**Kick-off: containerized diesel generator set**

Our hire and standby customers (hospitals, data halls, construction sites) need a large generator that arrives on a truck, is set down by crane and runs the same day. We will build a diesel generator set inside a container and expect to sell 120 a year. This is a mid-priced product: cost matters, but not at the expense of starting when called.

**Output**
- At least 1,000 kVA standby at power factor 0.8; 400 V, 50 Hz, three phases and neutral.
- Six hours at three-quarter load without refuelling.

**Size and handling**
- Outside size of a 20-foot high-cube container, 6,058 x 2,438 x 2,896 mm, with nothing standing proud in transport.
- ISO 1161 corner fittings, apertures on 5,853 x 2,259 mm.
- No more than 15 t with fuel, oil and coolant, for the cranes our customers hire.

**Site**
- Outdoors in rain, from -15 to 40 °C.
- No more than 85 dB(A) at 7 m, since people work nearby.

**Connections**
- Load cables end in M12 lugs. Each pole offers an 80 mm wide flat end with four 13.5 mm holes, 20 and 60 mm from the end and 40 mm apart across.
- A 230 V, 16 A IEC 60309 inlet takes site mains while the set stands by.

**Safety and service**
- An emergency stop reachable from outside.
- Opening any door that gives access to the running engine or generator must stop the set.
- The operator must be able to test-start it from the control position with the output dead.
- Engine and generator must be exchangeable without cutting the container or dismantling its structure.

Processes, suppliers and the split between make and buy are open. Please come back with a layout, the sizes that settle it, and a plain verdict on each point above.

---

### What the load asks of the engine

1,000 kVA at 0.8 is 800 kW. With about 45 kW of generator losses and 30 kW for a cooling fan, the engine must give 875 kW. I take a bought eight-cylinder engine of 950 kW at 1,500 rpm. Four poles at that speed give 50 Hz. The generator is sized for 1,100 kVA, which is 1,100,000 / (1.732 x 400) = 1,588 A. Shaft torque is 950,000 / 157 = 6,050 N m.

At three-quarter of 880 kW the engine burns about 163 L/h, so six hours need 980 L of usable fuel.

### Fitting the set into six metres

The air sets the order: louvres, generator, engine, radiator, attenuator, open grilles. Cool air meets the generator first, and the hottest air leaves at the far end.

A flat radiator under the roof would free length. But the taller exhaust elbow ends at 2,285 mm and the ceiling is at 2,780. The two cores are 120 and 246 mm thick, which leaves 129 mm for a fan and all its air. The cores therefore stand upright behind the engine.

The generator has one bearing of its own; the engine's crankshaft carries the other end. A two-bearing machine would add a shield, a bearing and an elastic coupling in line. The cowl already stands only 25 mm from the screens of the closed end doors.

### Getting the set out again

A lift through the roof would need an opening over some 4.4 m, cutting five of the six roof bows. Instead, engine, generator, tank, radiator and switchgear share one folded-steel skid. It slides on two 60 x 20 mm rails through the far doors, and six M16 screws hold it. Set and container part at one main plug, the plug of the radiator's coolant probe and one earth bond, besides the fuel and drain hoses and the exhaust bellows.

### Fuel under the engine

The tank fills the space between the skid beams: 1,712 x 3,560 x 240 mm inside, or 1,460 L. The filler shuts at 95%, and the dip pipe leaves the last 24 mm, so 1,240 L can be used.

A full day would take 3,900 L. That adds 2.2 t and uses up the whole 15 t. It would also need a tank some 700 mm deep, raising the engine into the silencer.

### Moving 18 cubic metres of air a second

The radiator sheds about 550 kW. With the generator's 45 kW, 18 m3/s of air warms by 595 / (18 x 1.13) = 29 K, so at 40 °C outside it leaves at about 69 °C.

The 1,400 mm fan is belt driven, 250 to 360, at 1,040 rpm. Its tips run at 76 m/s; on the crankshaft they would run at 110 m/s and be much louder. The fan rides on the sprung engine while its shroud stands on the skid, so I leave 14 mm round the blade corners.

Intake blades are chevrons. On the side louvres each ridge stands at least 6 mm above the foot of the next blade, which sheds rain and blocks any level line of sight. At the outlet, four wool-filled splitters 200 mm thick leave about 3.5 m2, so the air passes at 5 m/s. The three long wall panels and five roof bays are lined with 80 mm of rock wool, and the exhaust has a silencer in a felt jacket.

### Carrying torque and current

Two 3 mm steel discs join flywheel and generator hub. Between the hub's bolt holes the net section is 3,010 mm2 and carries 57 kN, or 19 MPa. Short-circuit torque and torsional vibration come on top and must be calculated. Two thin discs have a quarter of the bending stiffness of one 6 mm disc, which spares the crankshaft when the housings are slightly out of line.

The stator has 12 turns a phase. With 0.105 Wb a pole, 4.44 x 50 x 12 x 0.83 x 0.105 = 232 V, which is 400 V between phases. Six noses on the laminations sit in keyways of the frame's core bars, so the torque does not rely on a press fit.

Copper bars of 80 x 10 mm carry 1,588 A at 2.0 A/mm2, with 35 mm between phases. Laminated copper links join the sprung generator to the fixed cabinet. The breaker is rated 2,000 A and breaks 50 kA, against an expected fault of 12 kA.

Engine and generator stand on six rubber mounts of 1,200 kg. The average load is 5,350 / 6 = 890 kg, which leaves about 300 kg for an uneven share. Each mount's own load is still to be worked out.

### Doors that stop the engine

The near end door, both engine doors and the outside stop button act on one safety relay. It drops the engine's supply and trips the breaker. The right-hand end leaf laps the left, so one switch covers the pair. The control door only holds the breaker open, which allows a test start with a dead output. The far doors open on the attenuator and have no switch.

### Making 120 a year

Most steel pieces are laser-cut and folded, or sawn from stock section, then welded and painted; at 120 sets few shapes repay a tool. The intake blades do: 54 a set, 6,480 a year, in three lengths from one die. Roof ribs and wall corrugations are also pressed.

End shield, adaptor, fan housing, fan pulley and generator fan are sand castings, machined on their seats. They need draft, fillets and 3 mm of stock. The laminations are stamped.

We buy the engine, radiator cores, fan, breaker, controller, batteries, mounts, bellows, corner fittings and most of the container door hardware.

### Order of assembly

1. Weld base, end frames, walls and roof; paint.
2. Fit lining and silencer.
3. Wind the stator and rotor, thread the rotor in and close the end shield.
4. Weld skid and tank; set the engine on its mounts and couple the generator.
5. Add fan drive, cooling pack, cabinet, bars and looms.
6. Slide the skid in, bolt and bond it, then fit attenuator, bellows and exhaust jacket.
7. Fit louvres, switches and doors; fill, and test on a load bank.

### Verdict on the brief

- **1,000 kVA:** not shown yet: 875 kW needed against 950 leaves 8%, on estimated losses. The engine's output at 40 °C must be confirmed and the set proven on the load bank. At the full 1,100 kVA the sum is 955 kW, so that rating must fall to 1,090 kVA or the engine grow.
- **400 V, 50 Hz:** met, four poles at 1,500 rpm and 232 V a phase.
- **Six hours:** met, 1,240 / 163 = 7.6 h.
- **Envelope:** met in transport at the drawn sizes, with the end doors locked. Unlocked, as the near pair is drawn, their handle hubs stand 56 mm out. The rings on the doors' locking bars come flush with the end plane, and the closed rain cap lies 1 mm under the top. The flap rises above it only while running. Rings and cap leave 1 mm at most for tolerance, so before release the bars must sit deeper and the rain cap lower.
- **Corner apertures:** met, 5,853 x 2,259 mm.
- **15 t:** met by estimate. The mass budget is 11.4 t dry, or 12.9 t filled; a tally of the pieces comes nearer 12.1 and 13.6 t. The first set must be weighed. The frame's strength when lifted by its corners isn't shown, and needs a calculation.
- **Rain, 40 °C and cold start:** to be tested. A jacket heater and a battery charger run from site mains.
- **85 dB(A):** to be tested.
- **Load and mains connections:** met, inside the container: 80 mm bar ends with four 13.5 mm holes at the brief's spacing, and a 16 A inlet. The plate through which the cables leave is shipped blank and has to be drilled for them on site.
- **Emergency stop and dead-output start:** met; the button sits in the right-hand wall, 1,262 mm up.
- **Stop on opening a door:** met at the near end and at both engine doors, missed at the control door. Beside the cabinet a gap of about 250 mm lets an arm reach the running generator, though its moving parts are behind screens. Before release, a fixed guard that comes off only with a tool must close this gap, the one above the control box and the narrower one on the cabinet's near-end side, so that the door no longer gives access to the generator; the fire extinguisher, now reached through the gap, must stay within the operator's reach. Two things have to be worked out first. The extinguisher is 150 mm thick, but only about 140 mm lie between the breaker's front and the closed door, so it needs a recess in the guard that clears the container's harness. And the mains inlet sits on the cabinet's near-end side, where the guard would cover it, so it needs another place or an opening too small for an arm. The model still lacks this guard and leaves all three gaps open.
- **Exchange of the set:** met, but tight. The bulkhead passes 3 mm under the attenuator's welded pads, or 15 mm once set down on the rails, and the taller elbow's flange 5 mm under the silencer jacket, or 15 mm under the cradles with the jacket off. Take off the control door's guard, which isn't drawn yet but will cover the main plug, and take out the attenuator, the bulkhead and the jacket first.
- **Cost:** not costed.

Two more points stay open. The tank has a single skin; customers must be asked whether their sites demand spill containment, and if so it needs a second skin. And the fan's 14 mm must survive the engine's rocking at start and stop, which also needs testing; if it doesn't, the shroud must be wider.

design.py (build123d, millimetres) builds the pieces and their assembly, and ends with product, the parts list, where each made piece names the folder of its shop programs. Part 1 of 11:

FILE: design.py
"""Containerized diesel generator set, 1,100 kVA, 400 V, 50 Hz. x runs across, y from the alternator end to the radiator end, z up."""
import functools
import itertools
import math

from build123d import *


# ---------------------------------------------------------------- patterns
def circle_of(d, count, start=0, u=0, v=0):
    turns = [math.radians(start + 360 * k / count) for k in range(count)]
    return [(u + d / 2 * math.cos(a), v + d / 2 * math.sin(a)) for a in turns]


def row(first, step, count):
    return [first + step * k for k in range(count)]


def about(middle, step, count=2):
    return row(middle - step * (count - 1) / 2, step, count)


def grid(us, vs):
    return list(itertools.product(us, vs))


def along(point, *ys):
    """A point (x, z) at each of these y."""
    return [(point[0], y, point[1]) for y in ys]


def span(bay):
    return bay[1] - bay[0]


def middle(bay):
    return (bay[0] + bay[1]) / 2


# ---------------------------------------------------------------- sizes
SIDES = (1, -1)
RIGHT, LEFT, FORE, AFT, UP, DOWN = (1, 0, 0), (-1, 0, 0), (0, 1, 0), (0, -1, 0), (0, 0, 1), (0, 0, -1)

# Container frame
LENGTH, WIDTH, HEIGHT = 6058, 2438, 2896
CORNER_X, CORNER_Y, CORNER_Z = 162, 178, 118  # ISO 1161 corner fitting
SLOT_X, SLOT_Y, SLOT_Z = 89.5, 102.5, 66  # its apertures, from the outer faces
SKIN = 1212  # outer face of the side walls
WALL = 60  # depth of pillars and top rails
RAIL_Z, FLOOR, EAVES, ROOF = 17, 172, 2760, 2860
RAIL_FLANGE, RAIL_T = 40, 5
RAIL_LENGTH = LENGTH - 2 * CORNER_Y
DRAIN_Y, DRAIN_Z = 2460, 120
FLOOR_T, FLOOR_HALF = 4, SKIN - RAIL_FLANGE
JOIST_DEEP, JOIST_FLANGE, JOIST_T = 140, 45, 4
JOIST_Z = FLOOR - FLOOR_T - JOIST_DEEP / 2
JOIST_Y = about(LENGTH / 2, (RAIL_LENGTH - JOIST_FLANGE) / 12, 13)
BEARER_Y = JOIST_Y[1:10:4]  # heavy bearers under the skid
POST_NOSE, POST_Y, POST_T = 8, 310, 6
DOOR_FACE, DOORWAY_X, SILL_Z, HEADER_Z = 55, 1166, 140, 2757
HINGE_X, HINGE_Y, HINGE_Z = 1200, 19, row(280, 792, 4)
KNUCKLE_D, BLADE_HIGH, LUG_T, BUSH_COLLAR, HINGE_PIN_D, HINGE_PLAY = 28, 80, 10, 1.5, 12, 1.5
HINGE_HIGH = BLADE_HIGH + 2 * (BUSH_COLLAR + LUG_T)
HINGE_PIN_LONG, BUSH_BORE, HINGE_LUG_HOLE, POST_CHANNEL = HINGE_HIGH + 6, HINGE_PIN_D + 0.2, HINGE_PIN_D + 0.1, (113, SKIN - POST_T - DOORWAY_X, 12)
RIB_PITCH, RIB_HIGH, RIBS, ROOF_T, ROOF_HALF = 209, 20, 5, 2, 1185
ROOT_GAP = 2  # between roof panels, which are welded down to the bow under their seam
ROOF_BAY, RIB_INSET, RIB_SECTIONS = RIB_PITCH * RIBS, 0.6 * ROOF_T, [(0, 2240, 140), (RIB_HIGH, 2180, 80)]  # rise, length and width
BOW_Y, BOW_WIDE, CEILING = about(LENGTH / 2, ROOF_BAY, 6), 80, 2780
ROOF_BAY_Y = about(LENGTH / 2, ROOF_BAY, 5)
SERVICE_BAY_Y = ROOF_BAY_Y[3]  # flat roof plate with exhaust outlet and filler hatch
TAIL_X, TAIL_Y, TAIL_D = -530, 3765, 273
GLAND_D, GLAND_BORE, GLAND_Z = 305, 293, (ROOF - 31, ROOF + 5)  # the tail pipe slides in it as it warms
HATCH_Y, HATCH, HATCH_BOLTS, HATCH_RIM_Z, HATCH_SEAL = 4400, 240, 280, (ROOF + 4, ROOF + 16), 3
HATCH_Z = HATCH_RIM_Z[1] + 0.8 * HATCH_SEAL  # its gasket is squeezed by a fifth
CEILING_SCREW_X, CEILING_SCREW_Y = about(0, 1050, 3), 22
ROOF_PAD_Y = 3315

# Side walls: each bay from y to y
WALL_T, WAVE_PITCH, WAVE_DEEP, WAVE_TROUGH, WAVE_SLOPE, WAVE_SET = 2, 278, 36, 70, 68, 2
DOOR_BAY, LINTEL_Z, LINTEL_HIGH = 1075, 2350, 80
CONTROL_BAY, RIGHT_DOOR_BAY, LEFT_DOOR_BAY = ((y, y + DOOR_BAY) for y in (POST_Y, 2900, 2810))
BROAD_PILLAR, SLIM_PILLAR = 140, 60
RIGHT_LOUVRE_BAY, LEFT_LOUVRE_BAY, VENT_BAY = (1705, RIGHT_DOOR_BAY[0] - BROAD_PILLAR), (POST_Y, 1760), (5450, LENGTH - POST_Y)
STOP_BAY = (CONTROL_BAY[1], RIGHT_LOUVRE_BAY[0])
LADDER_BAY, LADDER_DEEP, RUNG_Z = (LEFT_DOOR_BAY[1] + SLIM_PILLAR, 4385), 100, row(455, 295, 8)
RIGHT_PANEL_BAY = (RIGHT_DOOR_BAY[1] + SLIM_PILLAR, VENT_BAY[0] - SLIM_PILLAR)
LEFT_PANEL_BAY = (LADDER_BAY[1] + SLIM_PILLAR, VENT_BAY[0] - SLIM_PILLAR)
POCKET_PANEL_BAY = (LEFT_LOUVRE_BAY[1] + BROAD_PILLAR, LEFT_DOOR_BAY[0] - SLIM_PILLAR)
POCKET_BAY, POCKET_TOP, POCKET_DEEP = (2370, POCKET_PANEL_BAY[1]), 345, 100
COUPLING_X, COUPLING_Z = about(0, 110, 3), 260  # fuel filler, oil drain and coolant drain
BALL_Z, BALL_R, BALL_BORE, BALL_STEM = 34, 15, 18, 10  # their ball valves
STOP_Y, STOP_Z, STOP_POCKET, STOP_DEEP = 1560, 1262, 130, 55
LOUVRE_Z, VENT_Z = (FLOOR + 200, EAVES - 120), (FLOOR + 100, EAVES - 60)
BLADE_T, VENT_BLADE_Z = 1.5, row(282, 82, 29)

# Intake louvres
LOUVRE_FACE, LOUVRE_T, FLAP_T, SEAT_T, SEAT_RIM, LOUVRE_RIM = 15, 6, 3, 8, 50, 80
LOUVRE_BACK = LOUVRE_FACE + LOUVRE_T
LOUVRE_WINDOW_Z, FLAP_Z, FLAP_LATCH_Z, FLAP_LATCH_IN = (470, 2386), (2472, 2578), 2520, 135
LOUVRE_BLADE_Z = [425, *row(550, 153, 13)]
LOUVRE_BOLT_Z, LOUVRE_BOLT_IN = about(middle(LOUVRE_Z), 212, 11), 28
BLADE_FACE, BLADE_RIDGE, BLADE_DEEP, BLADE_TAIL, CHEEK_T = 72, 90, 160, 35, 2
BLADE_FRONT, CHEEK_DEEP = [(BLADE_RIDGE, BLADE_FACE + BLADE_RIDGE), (0, BLADE_FACE), (0, 0)], BLADE_DEEP + 4
LOUVRE_CHEEK_Z = (LOUVRE_Z[0] + SEAT_RIM + 2, LOUVRE_Z[1] - SEAT_RIM - 2)
MESH_PITCH, MESH_WIRE, MESH_EDGING, MESH_CRIMP = 10, 1, 10, 0.1  # woven screen; warp and weft are straight and lie one behind the other
LEAF_WIRE = 1.2  # on the far leaves the screens are open grilles, 2.7 m2 in all, for the cooling air

# End doors; x is measured from the middle of the container
LEAF_X, LEAF_Z, LEAF_SKIN, LEAF_DEEP = (25, 1121), (185, 2712), 2, 50
LEAF_WINDOW_X, LEAF_WINDOW_Z = (180, 1030), (500, 2605)
LOCK_STILE, LOCK_STILE_WALL, HINGE_STILE, LEAF_RAIL, LOCK_RAIL_Z = 140, 6, 80, 100, 395
LEAF_BAY = (LEAF_X[0] + LOCK_STILE, LEAF_X[1] - HINGE_STILE)
LEAF_BLADE_Z, LEAF_CHEEK_Z = row(503, 145, 14), (LOCK_RAIL_Z + LEAF_RAIL, LEAF_Z[1] - LEAF_RAIL)
BOARD_HOLES = [*grid((172, 1048), (770, 1560, 2350)), *grid([middle(LEAF_WINDOW_X)], (465, 2640))]  # for the wave boards of sea transport
BAR_X, BAR_Y, BAR_D, BAR_WALL = LEAF_X[0] + LOCK_STILE / 2, 22, 34, 3
BAR_STAND = DOOR_FACE - BAR_Y
CAM_Z, CAM_T, CAM_NECK, KEEPER_HIGH = (85, 2792), 26, 12, 40
WIDE_BRACKET_Z, WIDE_BRACKET, SLIM_BRACKET_Z, SLIM_BRACKET, BRACKET_BOLT_X, BRACKET_BOLT_Z = (250, 2648), 110, 1450, 46, 84, 70
HANDLE_Z, HANDLE_PIVOT, HANDLE_LONG, HANDLE_WIDE, HANDLE_T, HUB_T = 345, 58, 315, 30, 12, 8
HUB_WIDE, THRUST_RING = HANDLE_T + 2 * HUB_T + 1, 12
BAR_SWING, LEAF_SWING = 103, 265
GASKET_PRESS = 2  # by which the doorway bends the lips of the leaves' gaskets
BAR_TURNED = (90, 90, 0, 0)
HASP_X, HASP_WIDE, HASP_T, RIVET_HOLE, PADLOCK_HOLE = 275, 48, 4, 10.2, 11
HASP_FLOOR, HASP_FRONT = HANDLE_Z - HANDLE_WIDE / 2 - HASP_T, -BAR_STAND - HANDLE_T / 2 - 9
HASP_LIP, CATCH_Z, CATCH_WIDE, CATCH_PIN, CATCH_PLAY = HASP_FLOOR + 50, HASP_FLOOR + 120, 28, 10, 0.3
LAP_PLATE_Z, DATA_PLATE = 1328, (930, 335, 185, 200)

# Side doors
DOOR_WIDE, DOOR_DEEP, DOOR_T, DOOR_GAP, DOOR_SET, FRAME_T, BACKING_T = 955, 45, 2.5, 5, 42, 6, 6
ENGINE_DOOR_Z, CONTROL_DOOR_Z = (270, 2250), (490, 2250)
DOOR_Z = [CONTROL_DOOR_Z, ENGINE_DOOR_Z, ENGINE_DOOR_Z]
REBATE_LIP, SEAL_T, SEAL_FREE = 28, 9, 13  # the seal as squeezed, and free
STRAP_IN, STRAP_PIN_X, STRAP_PIN_OUT, DOOR_SWING = 168, 494, 18, 160
STRAP_SCREWS, BUTT_SCREWS = [(-125, 0), (-55, 0)], [(24, -28), (24, 28)]
LATCH_X, LATCH_SCREWS, STRIKE_X, STRIKE_SCREWS = -400, [(-48, 0), (62, 0)], -108, [(-12, -24), (12, -24)]
WINDOW_X, WINDOW_Z, WINDOW = 10, 1782, (490, 380, 85)
CABLE_PLATE_Z, CABLE_PLATE_SCREWS = (186, 482), grid(about(0, 470, 3), (205, 465))

# Interlocks of the side doors and the near end; the far end opens on the attenuator only
SWITCH_THREAD, SWITCH_PITCH, SWITCH_SEAT_T, PLUNGER_D, PLUNGER_TRAVEL = 12, 1, 3, 7, (-3, 3)
SWITCH_X, SWITCH_DROP, SWITCH_TAB, END_SWITCH_Z = -350, 48, 40, 2680
CABLE_DUCT_Y, CABLE_DUCT_Z, CABLE_DUCT_WIDE, CABLE_DUCT_T, RISER_Y = (POST_Y, 3984), (2690, 2725), 60, 2, 1440
DUCT_TIE_Y, DUCT_TIE_HOLE = [*row(380, 300, 4), *row(1600, 275, 9)], 6
DROP_Y, DROP_HOLE = [middle(ends) + SWITCH_X for ends in (CONTROL_BAY, RIGHT_DOOR_BAY)], 25  # from the duct down to two door switches

# Skid and base tank
SKID_Y, SKID_Z, SKID_WEB, SKID_FLANGE, SKID_T = (420, 4640), (FLOOR + 20, 600), 860, 90, 8
SKID_BOLT_X, SKID_RAIL_WIDE, SHACKLE_HOLE, SHACKLE_Y = 912, 60, 70, (530, 4330)
CRANK_Z, HOUSING_Y = 1010, 1680
ALTERNATOR_MOUNT, ENGINE_MOUNT_X, ENGINE_MOUNT_Y = (343, 1125), 412, (1748, 3590)
CROSS_Y, CROSS_WIDE, CROSS_DEEP = (510, ALTERNATOR_MOUNT[1], *ENGINE_MOUNT_Y, 4550), 180, 150
MOUNT_HIGH, MOUNT_BOLTS = 60, 150
MOUNT_HOLES = [(s * x, 0) for s in SIDES for mount in (ALTERNATOR_MOUNT[0], ENGINE_MOUNT_X) for x in about(mount, MOUNT_BOLTS)]
NUT_BAR_WIDE, NUT_BAR_T = 40, 15  # flat bar under the skid's top, for the threads of mounts and radiator
FOOT_Z, FOOT_T, FOOT_BOLT_Y = -160, 25, (-15, 42)  # engine feet, from the crank axis and the mount
PEDESTAL_FOOT_T, PEDESTAL_HEAD_T = 12, 20
TANK_Y, TANK_T, TANK_DEEP = (630, 4198), 4, 240  # 1,460 litres
TANK_TOP = SKID_Z[1] - CROSS_DEEP
FILL_PORT, VENT_PORT, FEED_PORT, SPILL_PORT, SENDER_AT = (-700, 2560), (-790, 2780), (-700, 3420), (760, 3330), (-700, 2250)
SEPARATOR_AT, SEPARATOR_OUT, SEPARATOR_D, SEPARATOR_PORT, SEPARATOR_BOLTS = (-560, 3170, 820), 85, 130, 85, grid([0], (10, 130))
BOWL_Z, SEPARATOR_STAND = (-190, -35), (110, 40, 4)
FILLER_AT, TANK_DRAIN_Z = (-760, 3020), 22 - TANK_DEEP
SOCKET_THREAD, SOCKET_PITCH, SOCKET_HIGH = 41.9, 2.309, 24  # G1 1/4 for the level sender
RADIATOR_BOLT_Y, CABINET_BOLTS = (4240, 4600), [(SKID_BOLT_X, 640), (SKID_BOLT_X, 980), (570, CROSS_Y[0])]

# Engine: y from the flywheel housing's face, z from the crank axis
BORE, THROW, ROD_LONG, CYLINDER_Y = 160, 95, 345, row(315, 200, 8)
FIRING_ORDER, FIRST_FIRES = (1, 4, 7, 6, 8, 5, 2, 3), 45
THROW_ANGLES = [FIRST_FIRES + 90 * FIRING_ORDER.index(k) for k in range(1, 9)]  # how far the crank turns until each cylinder fires
JOURNAL_D, CRANKPIN_D, CRANKPIN_LONG, WEB_T, GUDGEON_D = 140, 118, 86, 30, 64
LIP_PRESS = 1.5  # by which the crankshaft widens the lips of its seals
FLYWHEEL_BACK, FLYWHEEL_DOWELS, DAMPER_Y, NOSE_KEY = 130, circle_of(96, 6), (1990, 2055), (-18, 18, 58, 78)
BLOCK_Y, GEAR_CASE_Y, CASE_HALF, SUMP_FACE, DECK, HEAD_TOP = (190, 1850), (1850, 1970), 230, -100, 560, 730
CRANK_SEAL, CRANK_SEAL_Y = (170, 12), (172, GEAR_CASE_Y[1] - 12)  # lip seals 140 x 170 x 12
LINER_D, LINER_FOOT, JACKET_Z, JACKET_PORTS = 180, 235, (345, 535), [(-102, 0), (102, 0)]
CAM_AT, CAM_BASE, CAM_NOSE, CAM_REACH, CAM_WIDE, CAM_JOURNAL = (-132, 304), 22, 12, 19, 24, 66
VALVE_AT, VALVE_D, STEM_D, VALVE_PEAKS, VALVE_LIFT = 32, 50, 10, (255, 465), CAM_REACH + CAM_NOSE - CAM_BASE  # exhaust and inlet, crank degrees after firing
ROCKER_ARM, ROCKER_Z, ROCKER_TIP, ROCKER_SHAFT_D, PUSHROD_D, TAPPET_D = -CAM_AT[0] / 2, 800, 9, 18, 16, 40
SPRING_Z, SPRING_D, INJECTOR_D, EXHAUST_PORT, INLET_PORT = (712, 768), 36, 24, (0, 640, 38, 72), (0, 665, 60, 70)
GEAR_MODULE, CRANK_TEETH, IDLER_TEETH, CAM_TEETH, OIL_PUMP_TEETH, RING_TEETH, PINION_TEETH = 4, 42, (56, 32), 48, 30, 153, 15
CAM_GEAR_Y, CRANK_GEAR_Y, RING_GEAR_Y, IDLER_AT, IDLER_STUB_D = (1860, 1895), (1905, 1945), (80, 105), (-14.5, 195.5), 50
CRANK_GEAR_AIM, CAM_GEAR_AIM = (math.degrees(math.atan2(b[1] - a[1], b[0] - a[0])) for a, b in (((0, 0), IDLER_AT), (IDLER_AT, CAM_AT)))
OIL_PUMP_AIM, OIL_GALLERY, OIL_SUCTION, WATER_GALLERY, WATER_RAIL = CRANK_GEAR_AIM - 12 * 360 / CRANK_TEETH, (175, 185), (165, 1803), (118, 385), (222, 618)
OIL_PUMP_AT = circle_of(GEAR_MODULE * (CRANK_TEETH + OIL_PUMP_TEETH), 1, OIL_PUMP_AIM)[0]
OIL_PORTS = grid(about(OIL_PUMP_AT[0], 44), [OIL_PUMP_AT[1] - GEAR_MODULE * PINION_TEETH / 2])  # suction and delivery
SENDERS, LIFT_PUMP_AT, HEATER_AT = [(CASE_HALF + 12, 800, 180), (150, 1770, 500)], (CASE_HALF + 55, 1180), (CASE_HALF + 55, -30)  # oil pressure and coolant heat
RING_GEAR_BORE, PICKUP_TURN, PICKUP_GAP, PICKUP_LONG, HEATER_Y, HEATER_PORT_Y = 560, 7, 0.8, 45, (580, 840), (665, 765)
SAE_BORE, SAE_BOLTS = 647.7, circle_of(679.5, 16, 11.25)  # SAE housing 0
SAE_RECESS, SAE_FLOOR, DISC_BOLTS = 571.5, 15.7, circle_of(542.9, 6, 30)  # SAE flywheel 18
PLUGS, TIMING_CAP, PLUG_FACE = [(213, 237), (243, 182), (-261, 268), (-312, 190)], (-340, 222), 150
DRAIN_FITTING, DIPSTICK_HEAD = (-255, 287, 158), (-245, 405, 300)
SUMP_DRAIN, DIPSTICK_FOOT, BYPASS_PORT = (-232, 900, -330), (-212, 840, -210), (40, 1900, 715)
PAD_X, LIFT_BOLTS = 358, [(420, 15), (400, -22), (420, -60)]
TRANSFER_TEETH, WATER_PUMP_TEETH, FUEL_PUMP_TEETH, PUMP_FACE, PUMP_SHAFT_D = 50, 26, CRANK_TEETH, BLOCK_Y[1] - 8, 30
TRANSFER_AIM = CRANK_GEAR_AIM + 180 + 14.5 * 360 / IDLER_TEETH[0]
WATER_PUMP_AIM, FUEL_PUMP_AIM = (TRANSFER_AIM + 180 + teeth * 360 / TRANSFER_TEETH for teeth in (19.5, 29.5))
TRANSFER_AT = circle_of(GEAR_MODULE * (IDLER_TEETH[0] + TRANSFER_TEETH), 1, TRANSFER_AIM, *IDLER_AT)[0]
WATER_PUMP_AT = circle_of(GEAR_MODULE * (TRANSFER_TEETH + WATER_PUMP_TEETH), 1, WATER_PUMP_AIM, *TRANSFER_AT)[0]
FUEL_PUMP_AT = circle_of(GEAR_MODULE * (TRANSFER_TEETH + FUEL_PUMP_TEETH), 1, FUEL_PUMP_AIM, *TRANSFER_AT)[0]
VOLUTE_Y, VOLUTE_D, IMPELLER_D, SUCTION_Y, SUCTION_OUT = (1756, 1800), 158, 116, 1706, 60
FUEL_PUMP_END, PUMPING_HEAD_Y, PUMPING_HEAD_HIGH, FUEL_INLET_Y = 1640, (1685, 1745), 130, 1665
FUEL_RAIL, FUEL_RAIL_Y, FUEL_RAIL_D, SPILL_PIPE, MANIFOLD_X = (225, 556), (250, 1800), 36, (240, 532), (190, 380)
FUEL_PIPE_D, FUEL_BORE, FUEL_PIPE_Y, QUILL_Z, SPILL_END, WATER_OUTLET_Z = 8, 3, 62, 719, 1560, DECK + 22
CONTROL_UNIT, OIL_FILTERS, FUEL_FILTERS, FILTER_Z = (1290, 415, 300, 180), (1450, 3, 120, 260), (1000, 2, 95, 200), 100  # filters: y, count, diameter and height
DYNAMO_AT, DYNAMO_D, DYNAMO_Y, DYNAMO_BELT_Y, DYNAMO_PULLEYS = (-385, 160), 156, (1870, 2040), (2058, 2072), (200, 70)
COOLER_AT, EXHAUST_AT, STARTER_AT, SOLENOID_AT = (-280, 445), (-255, 640), (325, 85), (392, 28)
COOLER_PORT_Y = (BLOCK_Y[0] + 15, BLOCK_Y[1] - 19)
COOLER_WATER_IN, COOLER_WATER_OUT = (COOLER_AT[0] + 76, CYLINDER_Y[1], COOLER_AT[1] + 40), (COOLER_AT[0] + 20, 1680, COOLER_AT[1] + 84)
STARTER_STUDS, STARTER_STUD_LONG, PINION_THROW = [(400, 412, 42), (347, 482, 133)], 30, 28  # the tips of plus and minus
SOLENOID_OFF, SOLENOID_CORE_D, SOLENOID_CORE_END, FORK_Y = (SOLENOID_AT[0] - STARTER_AT[0], SOLENOID_AT[1] - STARTER_AT[1]), 30, 310, (244, 252)
SLEEVE_R, SLEEVE_COLLAR_R, SLEEVE_COLLAR_Y, STARTER_SHAFT_R, STARTER_SHAFT_Y, STARTER_CORE_R, STARTER_CORE_Y = 15, 20, (238, 262), 9, (112, 434), 40, (280, 380)
STARTER_AIM = math.degrees(math.atan2(STARTER_AT[1], STARTER_AT[0]))
TURBO_AT, TURBO_LONG, TURBINE_X, COMPRESSOR_X, COMPRESSOR_BACK, SCROLL_DROP, SCROLL_OUT = [(-200, 40, 1000), (-320, -240, 875)], 380, 70, 290, 215, 100, 170
CLEANER_Y, DUCT_RUN, CLEANER_R, CLEANER_WALL, CLEANER_RIM, CLEANER_SEAM, CLEANER_END = -100, (180, 140, 175), 205, 6, 215, 304, 412
ELEMENT_X, ELEMENT_R, ELEMENT_CAP, PLEATS = (50, 380), (66, 150), 14, 48
CLIP_ANGLES, CLIP_WIRE, CLIP_PIVOT = row(-20, 60, 6), 2.5, (315, 220)
TURBO_OIL_X = 150
ELBOW_R, ELBOW_LEAD, ELBOW_RISE, FLANGE_D, FLANGE_T, FLANGE_BOLTS, EXHAUST_D = 250, 20, 25, 280, 15, circle_of(240, 8, 22.5), 159
ELBOW_MOUTH = (-ELBOW_LEAD - ELBOW_R, ELBOW_R + ELBOW_RISE)
RISERS = [(x + ELBOW_MOUTH[0], y + HOUSING_Y, z + CRANK_Z + ELBOW_MOUTH[1]) for x, y, z in TURBO_AT]
HEAT_SHIELD_X, HEAT_SHIELD_Y, HEAT_SHIELD_T, HEAT_SHIELD_BOLT_Z = -330, (58, 1830), 2, (600, 715)
HEAT_SHIELD_BOLT_Y = about(middle(HEAT_SHIELD_Y), 816, 3)
HEAT_SHIELD_BOLTS = grid(HEAT_SHIELD_BOLT_Y, HEAT_SHIELD_BOLT_Z)
EXHAUST_STAY_X, EXHAUST_STAY_T, EXHAUST_STAY_TOP, EXHAUST_STAY_BOLTS = -384, 8, 741, grid([-95], (415, 481))
STAY_STRAP_X, STAY_STRAP_Y, STAY_STRAP_WIDE, STAY_STRAP_FOOT, STAY_STRAP_BOLT_Z = EXHAUST_STAY_X - EXHAUST_STAY_T, (34, -294), 60, 631, (665, 721)
STAY_STRAP_BOLTS, ELBOW_LUG_FOOT = grid(STAY_STRAP_Y, STAY_STRAP_BOLT_Z), (870, EXHAUST_STAY_TOP + 10)
FAN_Z, FAN_SEAT_Z, FAN_SEAT_BOLTS = 560, 450, grid(about(0, 230), about(middle(GEAR_CASE_Y), 60))
PULLEY_Y, CRANK_PULLEY_D, FAN_PULLEY_D, BELT_WIDE = (2075, 2175), 250, 360, 80
AIR_PIPE_END, WATER_PIPE_END, AIR_PIPE_D, RETURN_PIPE_D, WATER_PIPE_D = 2360, 2490, 100, 140, 76
HOSE_GAP, BEAD_HIGH, CHARGE_RUN_X = 150, 1.5, (290, 170)  # free hose between pipe and stub; the charge pipes run beside the rocker covers
AIR_PORTS, RETURN_PORT, WATER_PORTS = grid((105, -30), [1405]), (280, 1405), [(480, 1545), (590, -308)]

# Alternator, in the engine's coordinates
FRAME_Y, FRAME_R, FRAME_WALL, BAND_R, BAND_Y = (-1180, -200), 360, 8, 392, (-216, -20)
FRAME_BORE = FRAME_R - FRAME_WALL
DRIVE_RING_T, DRIVE_RING_BOLTS, SHIELD_RING_T, SHIELD_RING_R, SHIELD_BOLTS = 18, circle_of(754, 12, -75), 23, 318, circle_of(670, 6)
FRAME_SEAT, FRAME_SEAT_DEEP = 2 * FRAME_BORE + 4, 8  # for the adaptor's pilot
GRILLE_Y, GRILLE_PANE, GRILLE_ANGLES, GRILLE_WRAP, GRILLE_MESH = (-1145, -1002), 8.2, about(0, 9.5, 6), 60, 5  # panes and wrap in degrees
ADAPTOR_T, SCREEN_T, SCREEN_WRAP, SCREEN_SCREWS = 18, 1.5, 179, about(0, 120)
SCREEN_SLOT, SCREEN_SLOT_ANGLES = (48, 8), [*about(30, 1.6, 28), *about(77.5, 1.6, 13)]
SCREEN_SCREW_ANGLES = [half + angle for half in (0, 180) for angle in SCREEN_SCREWS]
CORE_Y, CORE_D, CORE_BORE, AIR_GAP, END_TURNS = (-970, -370), 684, 470, 3, 130
STATOR_SLOTS = (72, (11.4, 15.5), 239, 286, 4)  # count, inner and outer width, inner and outer radius, mouth
CORE_BAR_ANGLES, CORE_KEY_WIDE, CORE_KEY_R, CORE_KEY_PLAY = row(0, 60, 6), 16, CORE_D / 2 + 4, 0.1
POLE_WIDE, SHOE_WIDE, SHOE_R, COIL_BUILD, COIL_TAPER, LAMINATION = 150, 250, 180, 38, 30, 0.5
DAMPER_D, DAMPER_T, DAMPER_BARS, WEDGE_LONG = 12, 5, [p for start in (-17, 0, 17) for p in circle_of(428, 4, start)], 200
LEAD_BORE, LEAD_HOLE, LEAD_HOLE_Y, LEAD_WINDOW_Y = 40, 20, -1060, (-1120, -1000)  # ways for the leads of field and stator
HUB_SEAT, FAN_SEAT, CORE_SEAT, EXCITER_SEAT, RECTIFIER_SEAT, PRESS = 125, 135, 140, 90, 80, 0.09
DISC_T, DISCS, HUB_BOLTS, HUB_BACK, HUB_D, HUB_FLANGE = 3, 2, circle_of(212, 8, 22.5), -110, 254, 32
HUB_FACE, HUB_LEAD_IN = SAE_FLOOR - DISCS * DISC_T, 4
DISC_BORE, HUB_NOSE, PILOT_PLAY = 160, SAE_FLOOR - 0.5, 0.1  # a spigot centres the hub in the discs
HUB_KEY, HUB_KEY_FLOOR, HUB_KEYWAY = (32, 18, 80), HUB_SEAT / 2 - 11, HUB_SEAT / 2 + 7.4  # DIN 6885
MAIN_BEARING, MAIN_BEARING_Y, SHIELD_FACE, SHAFT_END = (100, 215, 47), -1230, -1205, -1385  # 6320, sealed and greased for life
EXCITER_Y, EXCITER_D, EXCITER_BORE, EXCITER_GAP, EXCITER_TURNS, FIELD_TURNS = (-1335, -1275), 380, 262, 0.8, 25, 35
FIELD_SLOTS, ARMATURE_SLOTS = (14, (26, 26), 134, 174, 10), (18, (16, 16), 92, 126, 4)
RECTIFIER_Y, RECTIFIER_D, RECTIFIER_PLATE_T, VARISTOR_AT = (-1374, -1362), 220, 10, (82, 0)
DIODES = [p for start in (45, 225) for p in circle_of(165, 8, start)[:3]]
PLATE_SCREWS = [(s * x, s * 35) for s in SIDES for x in about(0, 156)]
CIRCLIP, DISC_CIRCLIP, WAVE_WASHER = (96.5, 112, 3), (76.5, 91, 2.5), (196, 214.8, 4)  # inside, outside and height
SEAT_RING, SEAT_RING_Y = (213, 4), MAIN_BEARING_Y + 24  # O-ring that keeps the floating outer ring from creeping
FAN_R, FAN_DISC_Y, FAN_HUB_END, FAN_VANES, AIR_INLETS = 325, (-120, -110), -190, (13, 9, 205, 319), circle_of(490, 16, 11.25)
SHAFT_FAN_KEY, SHAFT_FAN_KEY_Y, SHAFT_FAN_KEY_FLOOR, SHAFT_FAN_KEYWAY = (36, 20, 70), (HUB_BACK + FAN_HUB_END) / 2, FAN_SEAT / 2 - 12, FAN_SEAT / 2 + 8.4  # DIN 6885
ADAPTOR_WINDOW, AIR_INLET_D = (-112, 0, 104, 300, 20), 62
COWL_R, COWL_END, COWL_SCREWS = 280, -1430, circle_of(608, 4, 45)
COWL_SLOTS = (72, 8, 155, 265)  # count, width, inner and outer radius
ALTERNATOR_FOOT_Y, ALTERNATOR_FOOT_T, GUSSET_Y = (-780, -420), 20, (-750, -450)
ALTERNATOR_FOOT_Z = SKID_Z[1] + MOUNT_HIGH - CRANK_Z
EYE_Y, EYE_Z, EYE_D, EYE_BAR = -298, 414, 66, 15
LIFTING_PLATE_T, LIFTING_PLATE_BOLTS = 15, SHIELD_BOLTS[1:3]
BOX_HALF, BOX_Y, BOX_TOP, BOX_T = 310, (-1173, -646), 588, 2.5
LID_SCREWS = grid(about(0, 2 * BOX_HALF - 36), about(middle(BOX_Y), 440))
CLEAT_X, CLEAT_Y, CLEAT_Z = about(0, 440), about(middle(BOX_Y), span(BOX_Y) - 2 * BOX_T), (390, 430)
REGULATOR_COVER, REGULATOR_SCREWS = (-165, 505, 250, 125), grid(about(-165, 220), [545])
REGULATOR, REGULATOR_FEET = (REGULATOR_COVER[0], 512, 150, 84), grid(about(REGULATOR_COVER[0], 130), [512])
DUCT_Z, DUCT_FLANGE, DUCT_T, DUCT_GAP, DUCT_SEAL = (225, 555), 18, 2, 10, 15
DUCT_WIDE, DUCT_SCREWS = span(BOX_Y) - 2 * DUCT_FLANGE, grid(about(0, span(BOX_Y) - DUCT_FLANGE), about(0, 240))

# Fan drive, in the engine's coordinates
FAN_BEARING, FAN_HOUSING_Y, PULLEY_HUB_END, PULLEY_SEAT, FAN_KEY = (60, 110, 22), (1858, 2060), 2190, 55, (16, 10, 80)  # 6212 C3, sealed and greased for life
FAN_CIRCLIP, PULLEY_CIRCLIP, FAN_SHAFT_END = (57, 70, 2), (52, 64, 2), PULLEY_HUB_END + 8
FAN_BEARING_Y = (FAN_HOUSING_Y[0] + 6, FAN_HOUSING_Y[1] - 6 - FAN_BEARING[2])
FAN_SEAT_D, FAN_WASHER = (FAN_BEARING[1] + 0.03, FAN_BEARING[1] - 0.01), (99, 109.6, 3)  # the rear bearing floats on a wave washer, the front one takes the thrust
FAN_WAIST_D, FAN_FOOT_T, SPOT_FACE_D = 100, 22, 34
FAN_KEY_Y, FAN_KEY_FLOOR, FAN_KEYWAY = middle(PULLEY_Y) + 5, PULLEY_SEAT / 2 - 6, PULLEY_SEAT / 2 + 4.3
JOCKEY_AT, JOCKEY_D, TENSIONER_AT, TENSIONER_D = (200, 255), 100, (210, 370), 96  # on the belt's slack side; from the crank axis
TENSIONER_PEG = (TENSIONER_AT[0], TENSIONER_AT[1] - 35)
FAN_FACE, FAN_HUB_T, FAN_D, FAN_BLADES, FAN_BOLTS, TIP_GAP = 2290, 12, 1400, 8, circle_of(156, 4, 45), 14
FAN_BORE, FAN_NOSE = 128, FAN_FACE + 5  # a spigot on the pulley centres the fan

# Cooling pack, in the container's coordinates
SHROUD_Y, PLENUM_Y, CHARGE_CORE_Y, WATER_CORE_Y, STANCHION_Y = (3900, 4060), (4060, 4260), (4260, 4380), (4390, 4636), (4200, SKID_Y[1])
CORE_HALF, MATRIX_Z, CHARGE_TOP, WATER_Z, SOLE_T = 940, (765, 2325), 2495, (640, 2620), 10
STANCHION_T, CORE_BOLT_Z, BULKHEAD_SCREWS = 6, (900, 2200), grid(about(0, 2 * CORE_HALF + 70), (800, 1550, 2300))
FUME_PORTS = grid((-830, -570), [621])  # the tank and the crankcase breathe through the bulkhead, into the spent air behind the radiator
GUARD_BOLTS = [(s * x, z) for s in SIDES for x, z in circle_of(1464, 6, -43)[:3]]  # clear of the belt guards and ribs
GUARD_SLOT, GUARD_PITCH = (100, 8), (106, 11)  # no finger passes, ISO 13857
GUARD_SLOT_X, GUARD_RIB = row(15, GUARD_PITCH[0], 7), (6, 30)
GUARD_RIB_X = [x - GUARD_RIB[0] / 2 for x in GUARD_SLOT_X[1::3]]  # on the webs between the slots
HOSE_Y, HOSE_CLIP_Y, HUMP_Y = (about(HOSE_GAP / 2, long) for long in (HOSE_GAP + 90, HOSE_GAP + 56, 70))
HOSE_WALL, HUMP_HIGH, NECK_Y, NECK_D, NECK_HIGH = 5, 8, HATCH_Y + 55, 60, 55
SHROUD_BORE, GUARD_D, GUARD_T, SHROUD_FLANGE_T, BELT_GUARD_Z = FAN_D + 2 * TIP_GAP, 1494, 3, 10, (-216, FAN_Z + 216)
BELT_GUARD_WIDE = (320, 500)  # right and left
CORE_TUBES, TUBE_PITCH, TUBE_WIDE, CORE_WALL, PASS_X, PROBE_AT, PROBE_BOSS, RADIATOR_DRAIN = 39, 46, 12, 3, 161, (820, 2540), 12, (-800, WATER_CORE_Y[0] - 40, 668)

# Lining
LINING = 120  # from the skin to the back of the liner sheets
LINING_BACK = 36  # its openings are wider than those of the roof
LINER_X, LINER_Z, LINER_SCREW_Z, BATTEN = SKIN - LINING - 1, (FLOOR + 3, EAVES - 12), about(1466, 800, 4), 40
RIGHT_LINER, LEFT_LINER = ((a - SLIM_PILLAR / 2, b + SLIM_PILLAR / 2) for a, b in (RIGHT_PANEL_BAY, LEFT_PANEL_BAY))
POCKET_LINER = (POCKET_PANEL_BAY[0] - SLIM_PILLAR / 2, POCKET_PANEL_BAY[1] + SLIM_PILLAR / 2)
CEILING_WIDE, BULKHEAD_X, BULKHEAD_Z = 2 * LINER_X - 2, LINER_X - 32, (FLOOR + 32, HEADER_Z - 10)

# Discharge attenuator and fittings
SPLITTER_WIDE, SPLITTER_T, SPLITTER_PLATE_T, STAY_WIDE, STAY_T = 200, 1.5, 4, 100, SKID_Z[0] - FLOOR
SPLITTER_X, SPLITTER_Y, SPLITTER_Z = about(0, 480, 4), (4800, 5400), (SKID_Z[0] + SPLITTER_PLATE_T, EAVES - 10 - SPLITTER_PLATE_T)
SPLITTER_BOLT_Y = about(middle(SPLITTER_Y), 480)
SPLITTER_BOLTS = grid(about(0, 2 * SKID_BOLT_X), SPLITTER_BOLT_Y)
STAY_BOLTS = grid(about(0, 2 * SKID_BOLT_X), [middle(SPLITTER_Y)])
LAMP_BAY_Y, LAMP_BASE_T = ROOF_BAY_Y[0:3:2], 1.5
EXTINGUISHER_D, EXTINGUISHER_OUT, EXTINGUISHER_Y, EXTINGUISHER_Z = 150, 90, 1580, 300

# Exhaust
SILENCER_WIDE, SILENCER_Y, SILENCER_Z, SILENCER_T, BAFFLE_Y = 800, (2000, 3930), (2330, 2730), 3, (2400, 3550)
COLLECTOR_Y, COLLECTOR_Z, COLLECTOR_WIDE, TAIL_TOP = (1330, SILENCER_Y[0]), (2585, 2725), 460, 2880
EXHAUST_GASKET_T, FERRULE_HIGH, FERRULE_R, FOLD_PITCH, FOLD_HIGH = 2, 30, 92, 12, 14
BELLOWS_TOP = COLLECTOR_Z[0] - FERRULE_HIGH
BELLOWS_LONG = [BELLOWS_TOP - z - EXHAUST_GASKET_T for _, _, z in RISERS]
SILENCER_DRAIN, FLAP_SWING, FLAP_HEEL = (-330, 3700), 75, 16
CAP_PIN, CRADLE_Y, CRADLE_WIDE, CRADLE_T, LAGGING = (-TAIL_D / 2 - 20, 7), BOW_Y[2:4], 30, 8, 40

# Switchgear, in the container's coordinates
CABINET_X, CABINET_Y, CABINET_Z, CABINET_T = (500, 970), (450, 1050), (SKID_Z[1] + 5, 1570), 2.5
COVER_SCREWS = grid(about(middle(CABINET_Y), span(CABINET_Y) - 30), about(middle(CABINET_Z), 700))
CABLE_WAY_Y, CABLE_WAY_TOP, CABLE_RAIL_X, CABLE_RAIL_Z = about(middle(CABINET_Y), 460), 830, (800, 870), 690
CURTAIN_Y, CURTAIN_HEM, CURTAIN_X, CURTAIN_STRIP_T = about(middle(CABLE_WAY_Y), span(CABLE_WAY_Y) + 50), (CABLE_WAY_TOP, CABLE_WAY_TOP + 30), (2, 6), 6
CURTAIN_SCREWS = grid(about(middle(CURTAIN_Y), 155, 4), [middle(CURTAIN_HEM)])
CABLE_RAIL_LONG, CABLE_RAIL_T, CABLE_RAIL_BOLTS = 520, 4, grid([SKID_BOLT_X], about(middle(CABINET_Y), 340))
INLET_AT, INLET_HOLE, INLET_SCREWS = (860, 760), 44, grid(about(0, 62), [0])
BUS_WIDE, BUS_T, NEUTRAL_Y, POLE_PITCH, CT_X = 80, 10, 590, 115, 272
PHASE_Y = row(NEUTRAL_Y + POLE_PITCH, POLE_PITCH, 3)
BUS_Y = [NEUTRAL_Y, *PHASE_Y]
INSULATOR_HIGH, LAMINATE_TAP = 65, {8: 22, 10: 28}
BUS_Z, BUS_START, DROP_X, DROP_END, INSULATOR_Z = CRANK_Z + CLEAT_Z[1], -250, CABINET_X[0] + CABINET_T + INSULATOR_HIGH, 930, 1080
NEUTRAL_STAY_Z = 1300  # the neutral is not bolted to the breaker, and has a second insulator
INSULATORS = [*grid(BUS_Y, [INSULATOR_Z]), (NEUTRAL_Y, NEUTRAL_STAY_Z)]
BREAKER_X, BREAKER_WIDE, BREAKER_Z, LOAD_TERMINAL_Z = (680, 940), 380, (1170, 1500), 1280
BREAKER_NOSE, BREAKER_BOLTS = (PHASE_Y[1], 1345, 280, 250), grid(about(middle(BREAKER_X), 180), about(PHASE_Y[1], 320))
LUG_PALM, LUG_LONG, LUG_X, LUG_BARRELS = 7, 80, about(0, 42), grid(about(0, 22), [-15])  # twin lugs of the stator's leads, each on a bolt of its own
LINK_LAP, LINK_BOW_X, LINK_RISE = (340, 400), (420, 470, 520, 582), 42  # flexible links from the sprung alternator to the cabinet
BAR_END = grid((20, 60), (-20, 20))  # bar end 80
CONTROL_X, CONTROL_Y, CONTROL_Z = (720, 965), (480, 1050), (CABINET_Z[1] + CABINET_T, 2020)
CONTROLLER_AT, METER_AT, LAMP_AT = (105, 1780), (-140, 1775), [(-68, 1825), (-68, 1735)]  # across the panel from its middle, and z
CUTOUTS, CUTOUT_PLAY = [(220, 160), (68, 68)], 0.6  # the controller's, and cutout 72
PANEL_SCREW_Z = about(middle(CONTROL_Z), 300)
BATTERY, BATTERY_X, BATTERY_Y = (274, 518, 216), 690, about(2420, 539)  # 12 V 225 Ah
BATTERY_Z, BATTERY_POSTS, TRAY_PILLAR_Y = TANK_TOP + 3, [(-85, -215), (-85, 215)], about(middle(BATTERY_Y), span(BATTERY_Y), 3)
POST_D, POST_HIGH, CLAMP_BARREL = (19.5, 17.9), 17, (-30, 0, 40)  # battery post + and -
FUSE_STUDS, FUSE_SEAT, FUSE_STUD_TOP = grid(about(0, 22), [72]), 28, 40
ISOLATOR_AT, ISOLATOR_PANEL, ISOLATOR_SCREWS, ISOLATOR_STUDS = (760, 3080, TANK_TOP + 270), (-4, 2), grid(about(0, 58), [0]), [(-75, y, 0) for y in about(0, 30)]
ISOLATOR_BACK = -55
EARTH_BAR, EARTH_BOLT_Y, EARTH_STUD_Y = (middle(CABINET_Y), 820, 400, 40), about(middle(CABINET_Y), 360), about(middle(CABINET_Y), 70, 4)
SKID_EARTH, FLOOR_EARTH, PANEL_EARTH = (SKID_WEB + SKID_T, 930, 420), (1060, 1040, FLOOR), (-220, CABINET_T, 1640)
CABINET_EARTH, STAR_BOND_Z = (SKID_WEB, SKID_EARTH[1], 525), 1180  # a boss inside the skid, under the cabinet; the star point's bolt on the neutral bar
LOOM_HOLE, LOOM_IN = 50, (CABINET_X[0] + 45, 700)
AC_HOLE, DC_HOLE = grid((790, 885), [525])  # in the control box's floor
POWER_HOLE, SIGNAL_HOLE = grid(about(900, 76), [1612])  # in its back
GEAR_PLATE_Y, GEAR_PLATE_T, GEAR_PLATE_Z, DIN_RAIL_Z, TRUNKING_Z = span(CONTROL_X) - 22, 2.5, (1650, 1995), (1870, 1690), (1965, 1778)
DIN_RAIL_LONG, DIN_RAIL_DEEP, DIN_SLOT_X, MODULE = 450, 7.5, about(0, 25, 18), 18
DIN_HOOK = [(0, 17.6), (1.1, 17.6), (1.1, 15.5), (4, 15.5)]  # fixed, behind the upper lip of DIN rail 35
DIN_CATCH, CATCH_ARM, CATCH_TAB = [(4, -18.2), (1.6, -16.3), (1.1, -16.3), (1.1, -17.6)], (8, 1.2), 7  # ramp and barb behind the lower lip
SENSING_X, MAINS_X, CHARGER_X, FUSE_X, BOARD_X = -180, -135, -45, row(36, MODULE, 3), 144  # on the upper rail: 400 and 230 V to the left, 24 V to the right

BOARD, BOARD_LIFT, CARRIER_WALL, CARRIER_PEGS = (110, 100, 1.6), 14, 3, grid([-3], about(0, 44))  # relay board
SUPPLY_X, CHANNEL_X, BOARD_TERMINAL_Y, BOARD_PITCH = -44, row(-22, 21, 4), 42, 5.08  # on the board
TERMINAL_X, TERMINALS, TERMINAL_PITCH, SAFETY_X = (-87, 127), 20, 8, 20  # on the lower rail
CT_BLOCK_X, CT_WAYS = -187, 5  # shorting terminals for the current transformers
CHARGER_WAYS, SAFETY_WAYS, DEVICE_HIGH, STRIP_HIGH, MOUTH_Y, MOUTH_D = about(0, MODULE, 4), about(0, 7.5, 7), 90, 48, -20, 6.4

# Wiring. A seat is a point on a face, the way out of that face, and the way of the cable or of the row of pins along it.
TIE_SLOT, TIE_GAP, TIE_POST, TIE_EYE, TIE_BRIDGE = (8, 4), 16, (14, 12), (7, 3.5), 2.5  # for cable ties of 4.8
PLUG_KINDS = {"pluggable": (0, 5.08, 15, 8), "Deutsch": (6.5, 2.25, 16, 14), "M12": (15, 0, 15, 9), "M23": (28, 0, 28, 12)}  # width, more for each pin, height, depth in the socket
SHROUD_T, PLUG_PLAY = 2, 0.4
BEHIND = {"solder": 1, "ferrule": 5, "pluggable": 10, "ring": 11, "Deutsch": 26, "M12": 40, "M23": 64}  # where the free length starts
CABINET_BACK, CABINET_SIDE, BOX_FLOOR, BOX_SIDE = CABINET_X[0] + CABINET_T, CABINET_Y[0] + CABINET_T, CONTROL_Z[0] + 2, span(CONTROL_Y) / 2 - 2
LOOMS = {"power": -1, "signal": 1}  # to the engine, side by side
CABINET_TIES = {
    **{name: [((x + 14 * s, CABINET_Y[1], z), FORE, (-lean, 0, -1)) for x, z, lean in ((603, 1370, 0.08), (586, 1180, 0.12), (558, 1000, 0.22))] for name, s in LOOMS.items()},
    "mains": [((x, CABINET_SIDE, z), FORE, way) for x, z, way in ((770, 860, (-1, 0, 1)), (560, 1060, UP), (560, 1260, UP), (765, 1470, (2, 0, 3)))],
    "earth": [((CABINET_BACK, 590, 770), RIGHT, AFT), ((535, CABINET_SIDE, 880), FORE, UP)],
    "current": [((680, CABINET_SIDE, 1520), FORE, RIGHT)],
    "breaker": [((910, CABINET_SIDE, 1400), FORE, UP)],
    "container": [((940, CABINET_Y[1], 640), FORE, RIGHT)],
    "tail": [((750, CABINET_Y[1], 640), FORE, LEFT), *(((CABINET_BACK, y, LOOM_IN[1]), RIGHT, AFT) for y in (830, 600)),
             *(((x, CABINET_SIDE, z), FORE, way) for x, z, way in ((620, 860, UP), (620, 1140, UP), (830, 1370, (1, 0, 1))))]}
TOP_TIES = {name: [((620 + 14 * s, 1005, CONTROL_Z[0]), UP, FORE)] for name, s in LOOMS.items()}
BREAKER_TIES = {"sense": [((BREAKER_X[0] - 12, y - 60, BREAKER_Z[1] - 12), LEFT, AFT) for y in PHASE_Y]}  # behind the arc chutes
FLOOR_TIES = {name: [((x, y, BOX_FLOOR), UP, FORE) for y in ys] for name, x, ys in (("floor", 865, (640, 690)), ("back", 800, (740,)))}  # through the control box's floor
BOX_TIES = {"wall": [((s * BOX_SIDE, y, z), (-s, 0, 0), DOWN) for s, y, z in ((-1, 110, 1830), (1, 110, 1830), (1, 105, 1680))]}  # the panel's service loops hang from the first two
CONTROLLER_BACK, METER_BACK, LAMP_BACK = 42, 50, 45
CONTROLLER_SOCKETS = {name: (f"pluggable 5.08 {pins}", ((x, CONTROLLER_BACK, z), FORE, RIGHT)) for name, pins, x, z in (  # no two alike
    ("supply", 5, 80, 60), ("relays", 8, 25, 60), ("inputs", 11, 25, 20), ("bus", 3, 10, -20), ("voltage", 7, -40, 20), ("current", 4, -85, 20), ("panel", 6, -40, 60))}
CONTROLLER_TIES = {"controller": [((x, CONTROLLER_BACK + 7, z), FORE, way) for x, z, way in ((90, -65, UP), (-90, -65, UP), (-100, 60, LEFT))]}
BREAKER_SOCKET = ("pluggable 5.08 4", ((850, PHASE_Y[1] - BREAKER_WIDE / 2, 1290), AFT, RIGHT))  # motor, shunt trip and auxiliary contact
CT_TOP, CT_PITCH = 57, 14  # the current transformers' terminals, from the bar
OUTLET_TIES = {"outlet": [((BOX_HALF - BOX_T, y - HOUSING_Y - middle(BOX_Y) - 60, 540), LEFT, AFT) for y in PHASE_Y]}
CT_LANE, CT_NOTCH = DUCT_WIDE / 2 - 60, (90, 60)  # the transformers' leads enter the cabinet by a notch whose edge lies behind the duct's seal
BUS_DUCT_TIES = {"duct": [((425, CT_LANE, DUCT_T - span(DUCT_Z) / 2), UP, RIGHT)]}  # in the half that is the roof, it holds the transformers' leads off the bars
FIELD_LEAD_AIM, FIELD_LEAD_R, FIELD_LEAD_HOLE = 112.5, 160, 12  # the exciter's leads pass the end shield, and are tied to a web between its air inlets
END_WALL_TIES = {"end wall": [((-180, BOX_T / 2, 368), FORE, LEFT)]}  # of the terminal box, for the exciter's leads
HOLDER_TIES = {"holder": [((-74, EXTINGUISHER_OUT + 76, 280), UP, FORE)]}  # it keeps the container's harness off the control door
REGULATOR_WAYS = grid(about(REGULATOR[0], 20, 4), [REGULATOR[1] - 28])
SCREEN_TIES = {name: [((x, -100, z), (x, 0, z), (-z, 700, x))] for name, s in LOOMS.items() for x, z in circle_of(2 * (BAND_R + SCREEN_T), 1, 22.5 + 2.5 * s)}
HOUSING_TIES = {**{name: [((358 - 12 * s, 105, 160 + 3 * s), UP, FORE)] for name, s in LOOMS.items()}, "pickup": [((130, 176, 280), FORE, (-1, 0, 1.4))]}
GALLERY_TIES = {"power": [((325, 490, 185), RIGHT, FORE)], "signal": [((303, 390, 178), RIGHT, FORE)]}  # on long posts, over the starter
FLANK_TIES = {"heater": [((325, 700, 130), RIGHT, FORE)], "minus": [((335, 470, -91), RIGHT, UP)]}
BOSS_TIES = {"injectors": [((226, y - 62, 497), RIGHT, AFT) for y in CYLINDER_Y[3::-1]], "front": [((226, CYLINDER_Y[-1] - 62, 497), RIGHT, FORE)]}
BLOCK_TIES = {
    "machine": [((207, y - 52, 299), RIGHT, FORE) for y in CYLINDER_Y[2:4]], "drop": [((CASE_HALF + 7, 545, z), RIGHT, DOWN) for z in (90, -30)],
    "gallery": [((234, y, 205), UP, FORE) for y in (900, 1080, 1280, 1440)], "rise": [((207, CYLINDER_Y[6], 358), RIGHT, UP)],
    "rear": [((110, BLOCK_Y[0] - 7, 535), AFT, UP)], "charge": [((x, PUMP_FACE - 7, -40), AFT, UP) for x in (-282, -262)]}
MANIFOLD_TIES = {"end": [((MANIFOLD_X[0] - 17, 185, 680), LEFT, UP)], "head": [((MANIFOLD_X[0], y - 45, 781), (-1, 0, 1), FORE) for y in CYLINDER_Y]}
FILTER_TIES = {"filter": [((CASE_HALF + FUEL_FILTERS[2] + 37, y, FILTER_Z + 25), RIGHT, FORE) for y in about(FUEL_FILTERS[0] - 55, 50)]}
PUMP_TIES = {"pump": [((FUEL_PUMP_AT[0], FUEL_INLET_Y, FUEL_PUMP_AT[1] - 62), DOWN, FORE)]}
TRAY_TIES = {"tray": [((-BATTERY[0] / 2 - 7, 28, z), LEFT, UP) for z in (-450, -220, 10)], "charge": [((-BATTERY[0] / 2 - 7, 28, 330), LEFT, UP)]}
ECU_HEADER = (CONTROL_UNIT[0] - 110, 50, 76)  # y, length and height
ECU_SOCKETS = {**{name: ("Deutsch 12", ((249, ECU_HEADER[0] - ECU_HEADER[1] / 2, CONTROL_UNIT[1] + z), AFT, UP)) for name, z in (("A", 61), ("B", 23), ("C", -30))},
               "D": ("Deutsch 12", ((249, ECU_HEADER[0], CONTROL_UNIT[1] - 80), DOWN, FORE))}  # by their keys
INJECTOR_SOCKET, INJECTOR_STALK = ("Deutsch 2", ((129, 0, HEAD_TOP + 24), UP, FORE)), (12, 10)
RAIL_SOCKET, BOOST_SOCKET = ("Deutsch 3", ((FUEL_RAIL[0], 1715, FUEL_RAIL[1] - 36), DOWN, FORE)), ("Deutsch 3", ((335, 170, 564), DOWN, RIGHT))  # of the pressure sensors
METERING_SOCKET = ("Deutsch 2", ((FUEL_PUMP_AT[0] + 77, PUMPING_HEAD_Y[1], FUEL_PUMP_AT[1] + 20), DOWN, FORE))
LIFT_PUMP_SOCKET, HEATER_SOCKET = ("Deutsch 2", ((LIFT_PUMP_AT[0] + 48, LIFT_PUMP_AT[1] - 20, 74), AFT, UP)), ("M23 3", ((HEATER_AT[0] + 52, HEATER_Y[1] - 26, HEATER_AT[1]), RIGHT, FORE))
SENDER_SOCKET, LEVEL_SOCKET, WATER_SOCKET = ("Deutsch 3", ((45, 0, 0), RIGHT, FORE)), ("Deutsch 2", ((40, 0, 20), RIGHT, UP)), ("M12 4", ((-25, SEPARATOR_OUT, BOWL_Z[0] - 22), DOWN, RIGHT))
PICKUP_TIP = GEAR_MODULE * (RING_TEETH / 2 + 1) + PICKUP_GAP
PICKUP_SOCKET, SWITCH_SOCKET = ("M12 4", ((0, 0, PICKUP_TIP + PICKUP_LONG), UP, RIGHT)), ("M12 4", ((0, 20, -42), FORE, RIGHT))
LAMP_LONG = ROOF_BAY - 125
LAMP_SOCKETS = [("Deutsch 2", ((0, s * LAMP_LONG / 2, -30), (0, s, 0), RIGHT)) for s in (-1, 1)]  # wired through
STOP_BACK, STOP_WAYS = -46, grid([0], about(0, 33))
SOLENOID_STUD, BLOCK_STUDS = ((374, 376, 14), FORE, RIGHT), [((CASE_HALF, 480, 60), RIGHT, UP), ((-CASE_HALF, 1790, 190), LEFT, UP)]
DYNAMO_STUDS = [((x, DYNAMO_Y[0], z), AFT, RIGHT) for x, z in circle_of(108, 8, -90)[:3]]  # B+, D+ and B
TIE_RAIL, TIE_RAIL_FOOT, TIE_RAIL_T, TIE_RAIL_Y = (50, 15, 1000), 80, 1.5, about(0, 100, 10)
RAIL_TIES = {side: [((side * TIE_GAP / 2, y, TIE_RAIL[1]), UP, FORE) for y in TIE_RAIL_Y] for side in SIDES}

# Fasteners and sheet work
HEXAGONS = {5: (8, 3.5, 4.7), 6: (10, 4, 5.2), 8: (13, 5.3, 6.8), 10: (16, 6.4, 8.4), 12: (18, 7.5, 10.8), 16: (24, 10, 14.8), 20: (30, 12.5, 18)}  # across flats, head, nut
SHEET_SCREW, CONICAL_WASHER = 5, (29, 3)  # sheet of 2.5 and 3 is tapped M5; the washer is for M12
CLEAR = {5: 5.5, 6: 6.6, 8: 9, 10: 11, 12: 13.5, 16: 17.5, 20: 22}
PITCH = {5: 0.8, 6: 1, 8: 1.25, 10: 1.5, 12: 1.75, 16: 2, 20: 2.5, 60: 3}
TAP_DEEP = {6: 15, 10: 22, 12: 27}
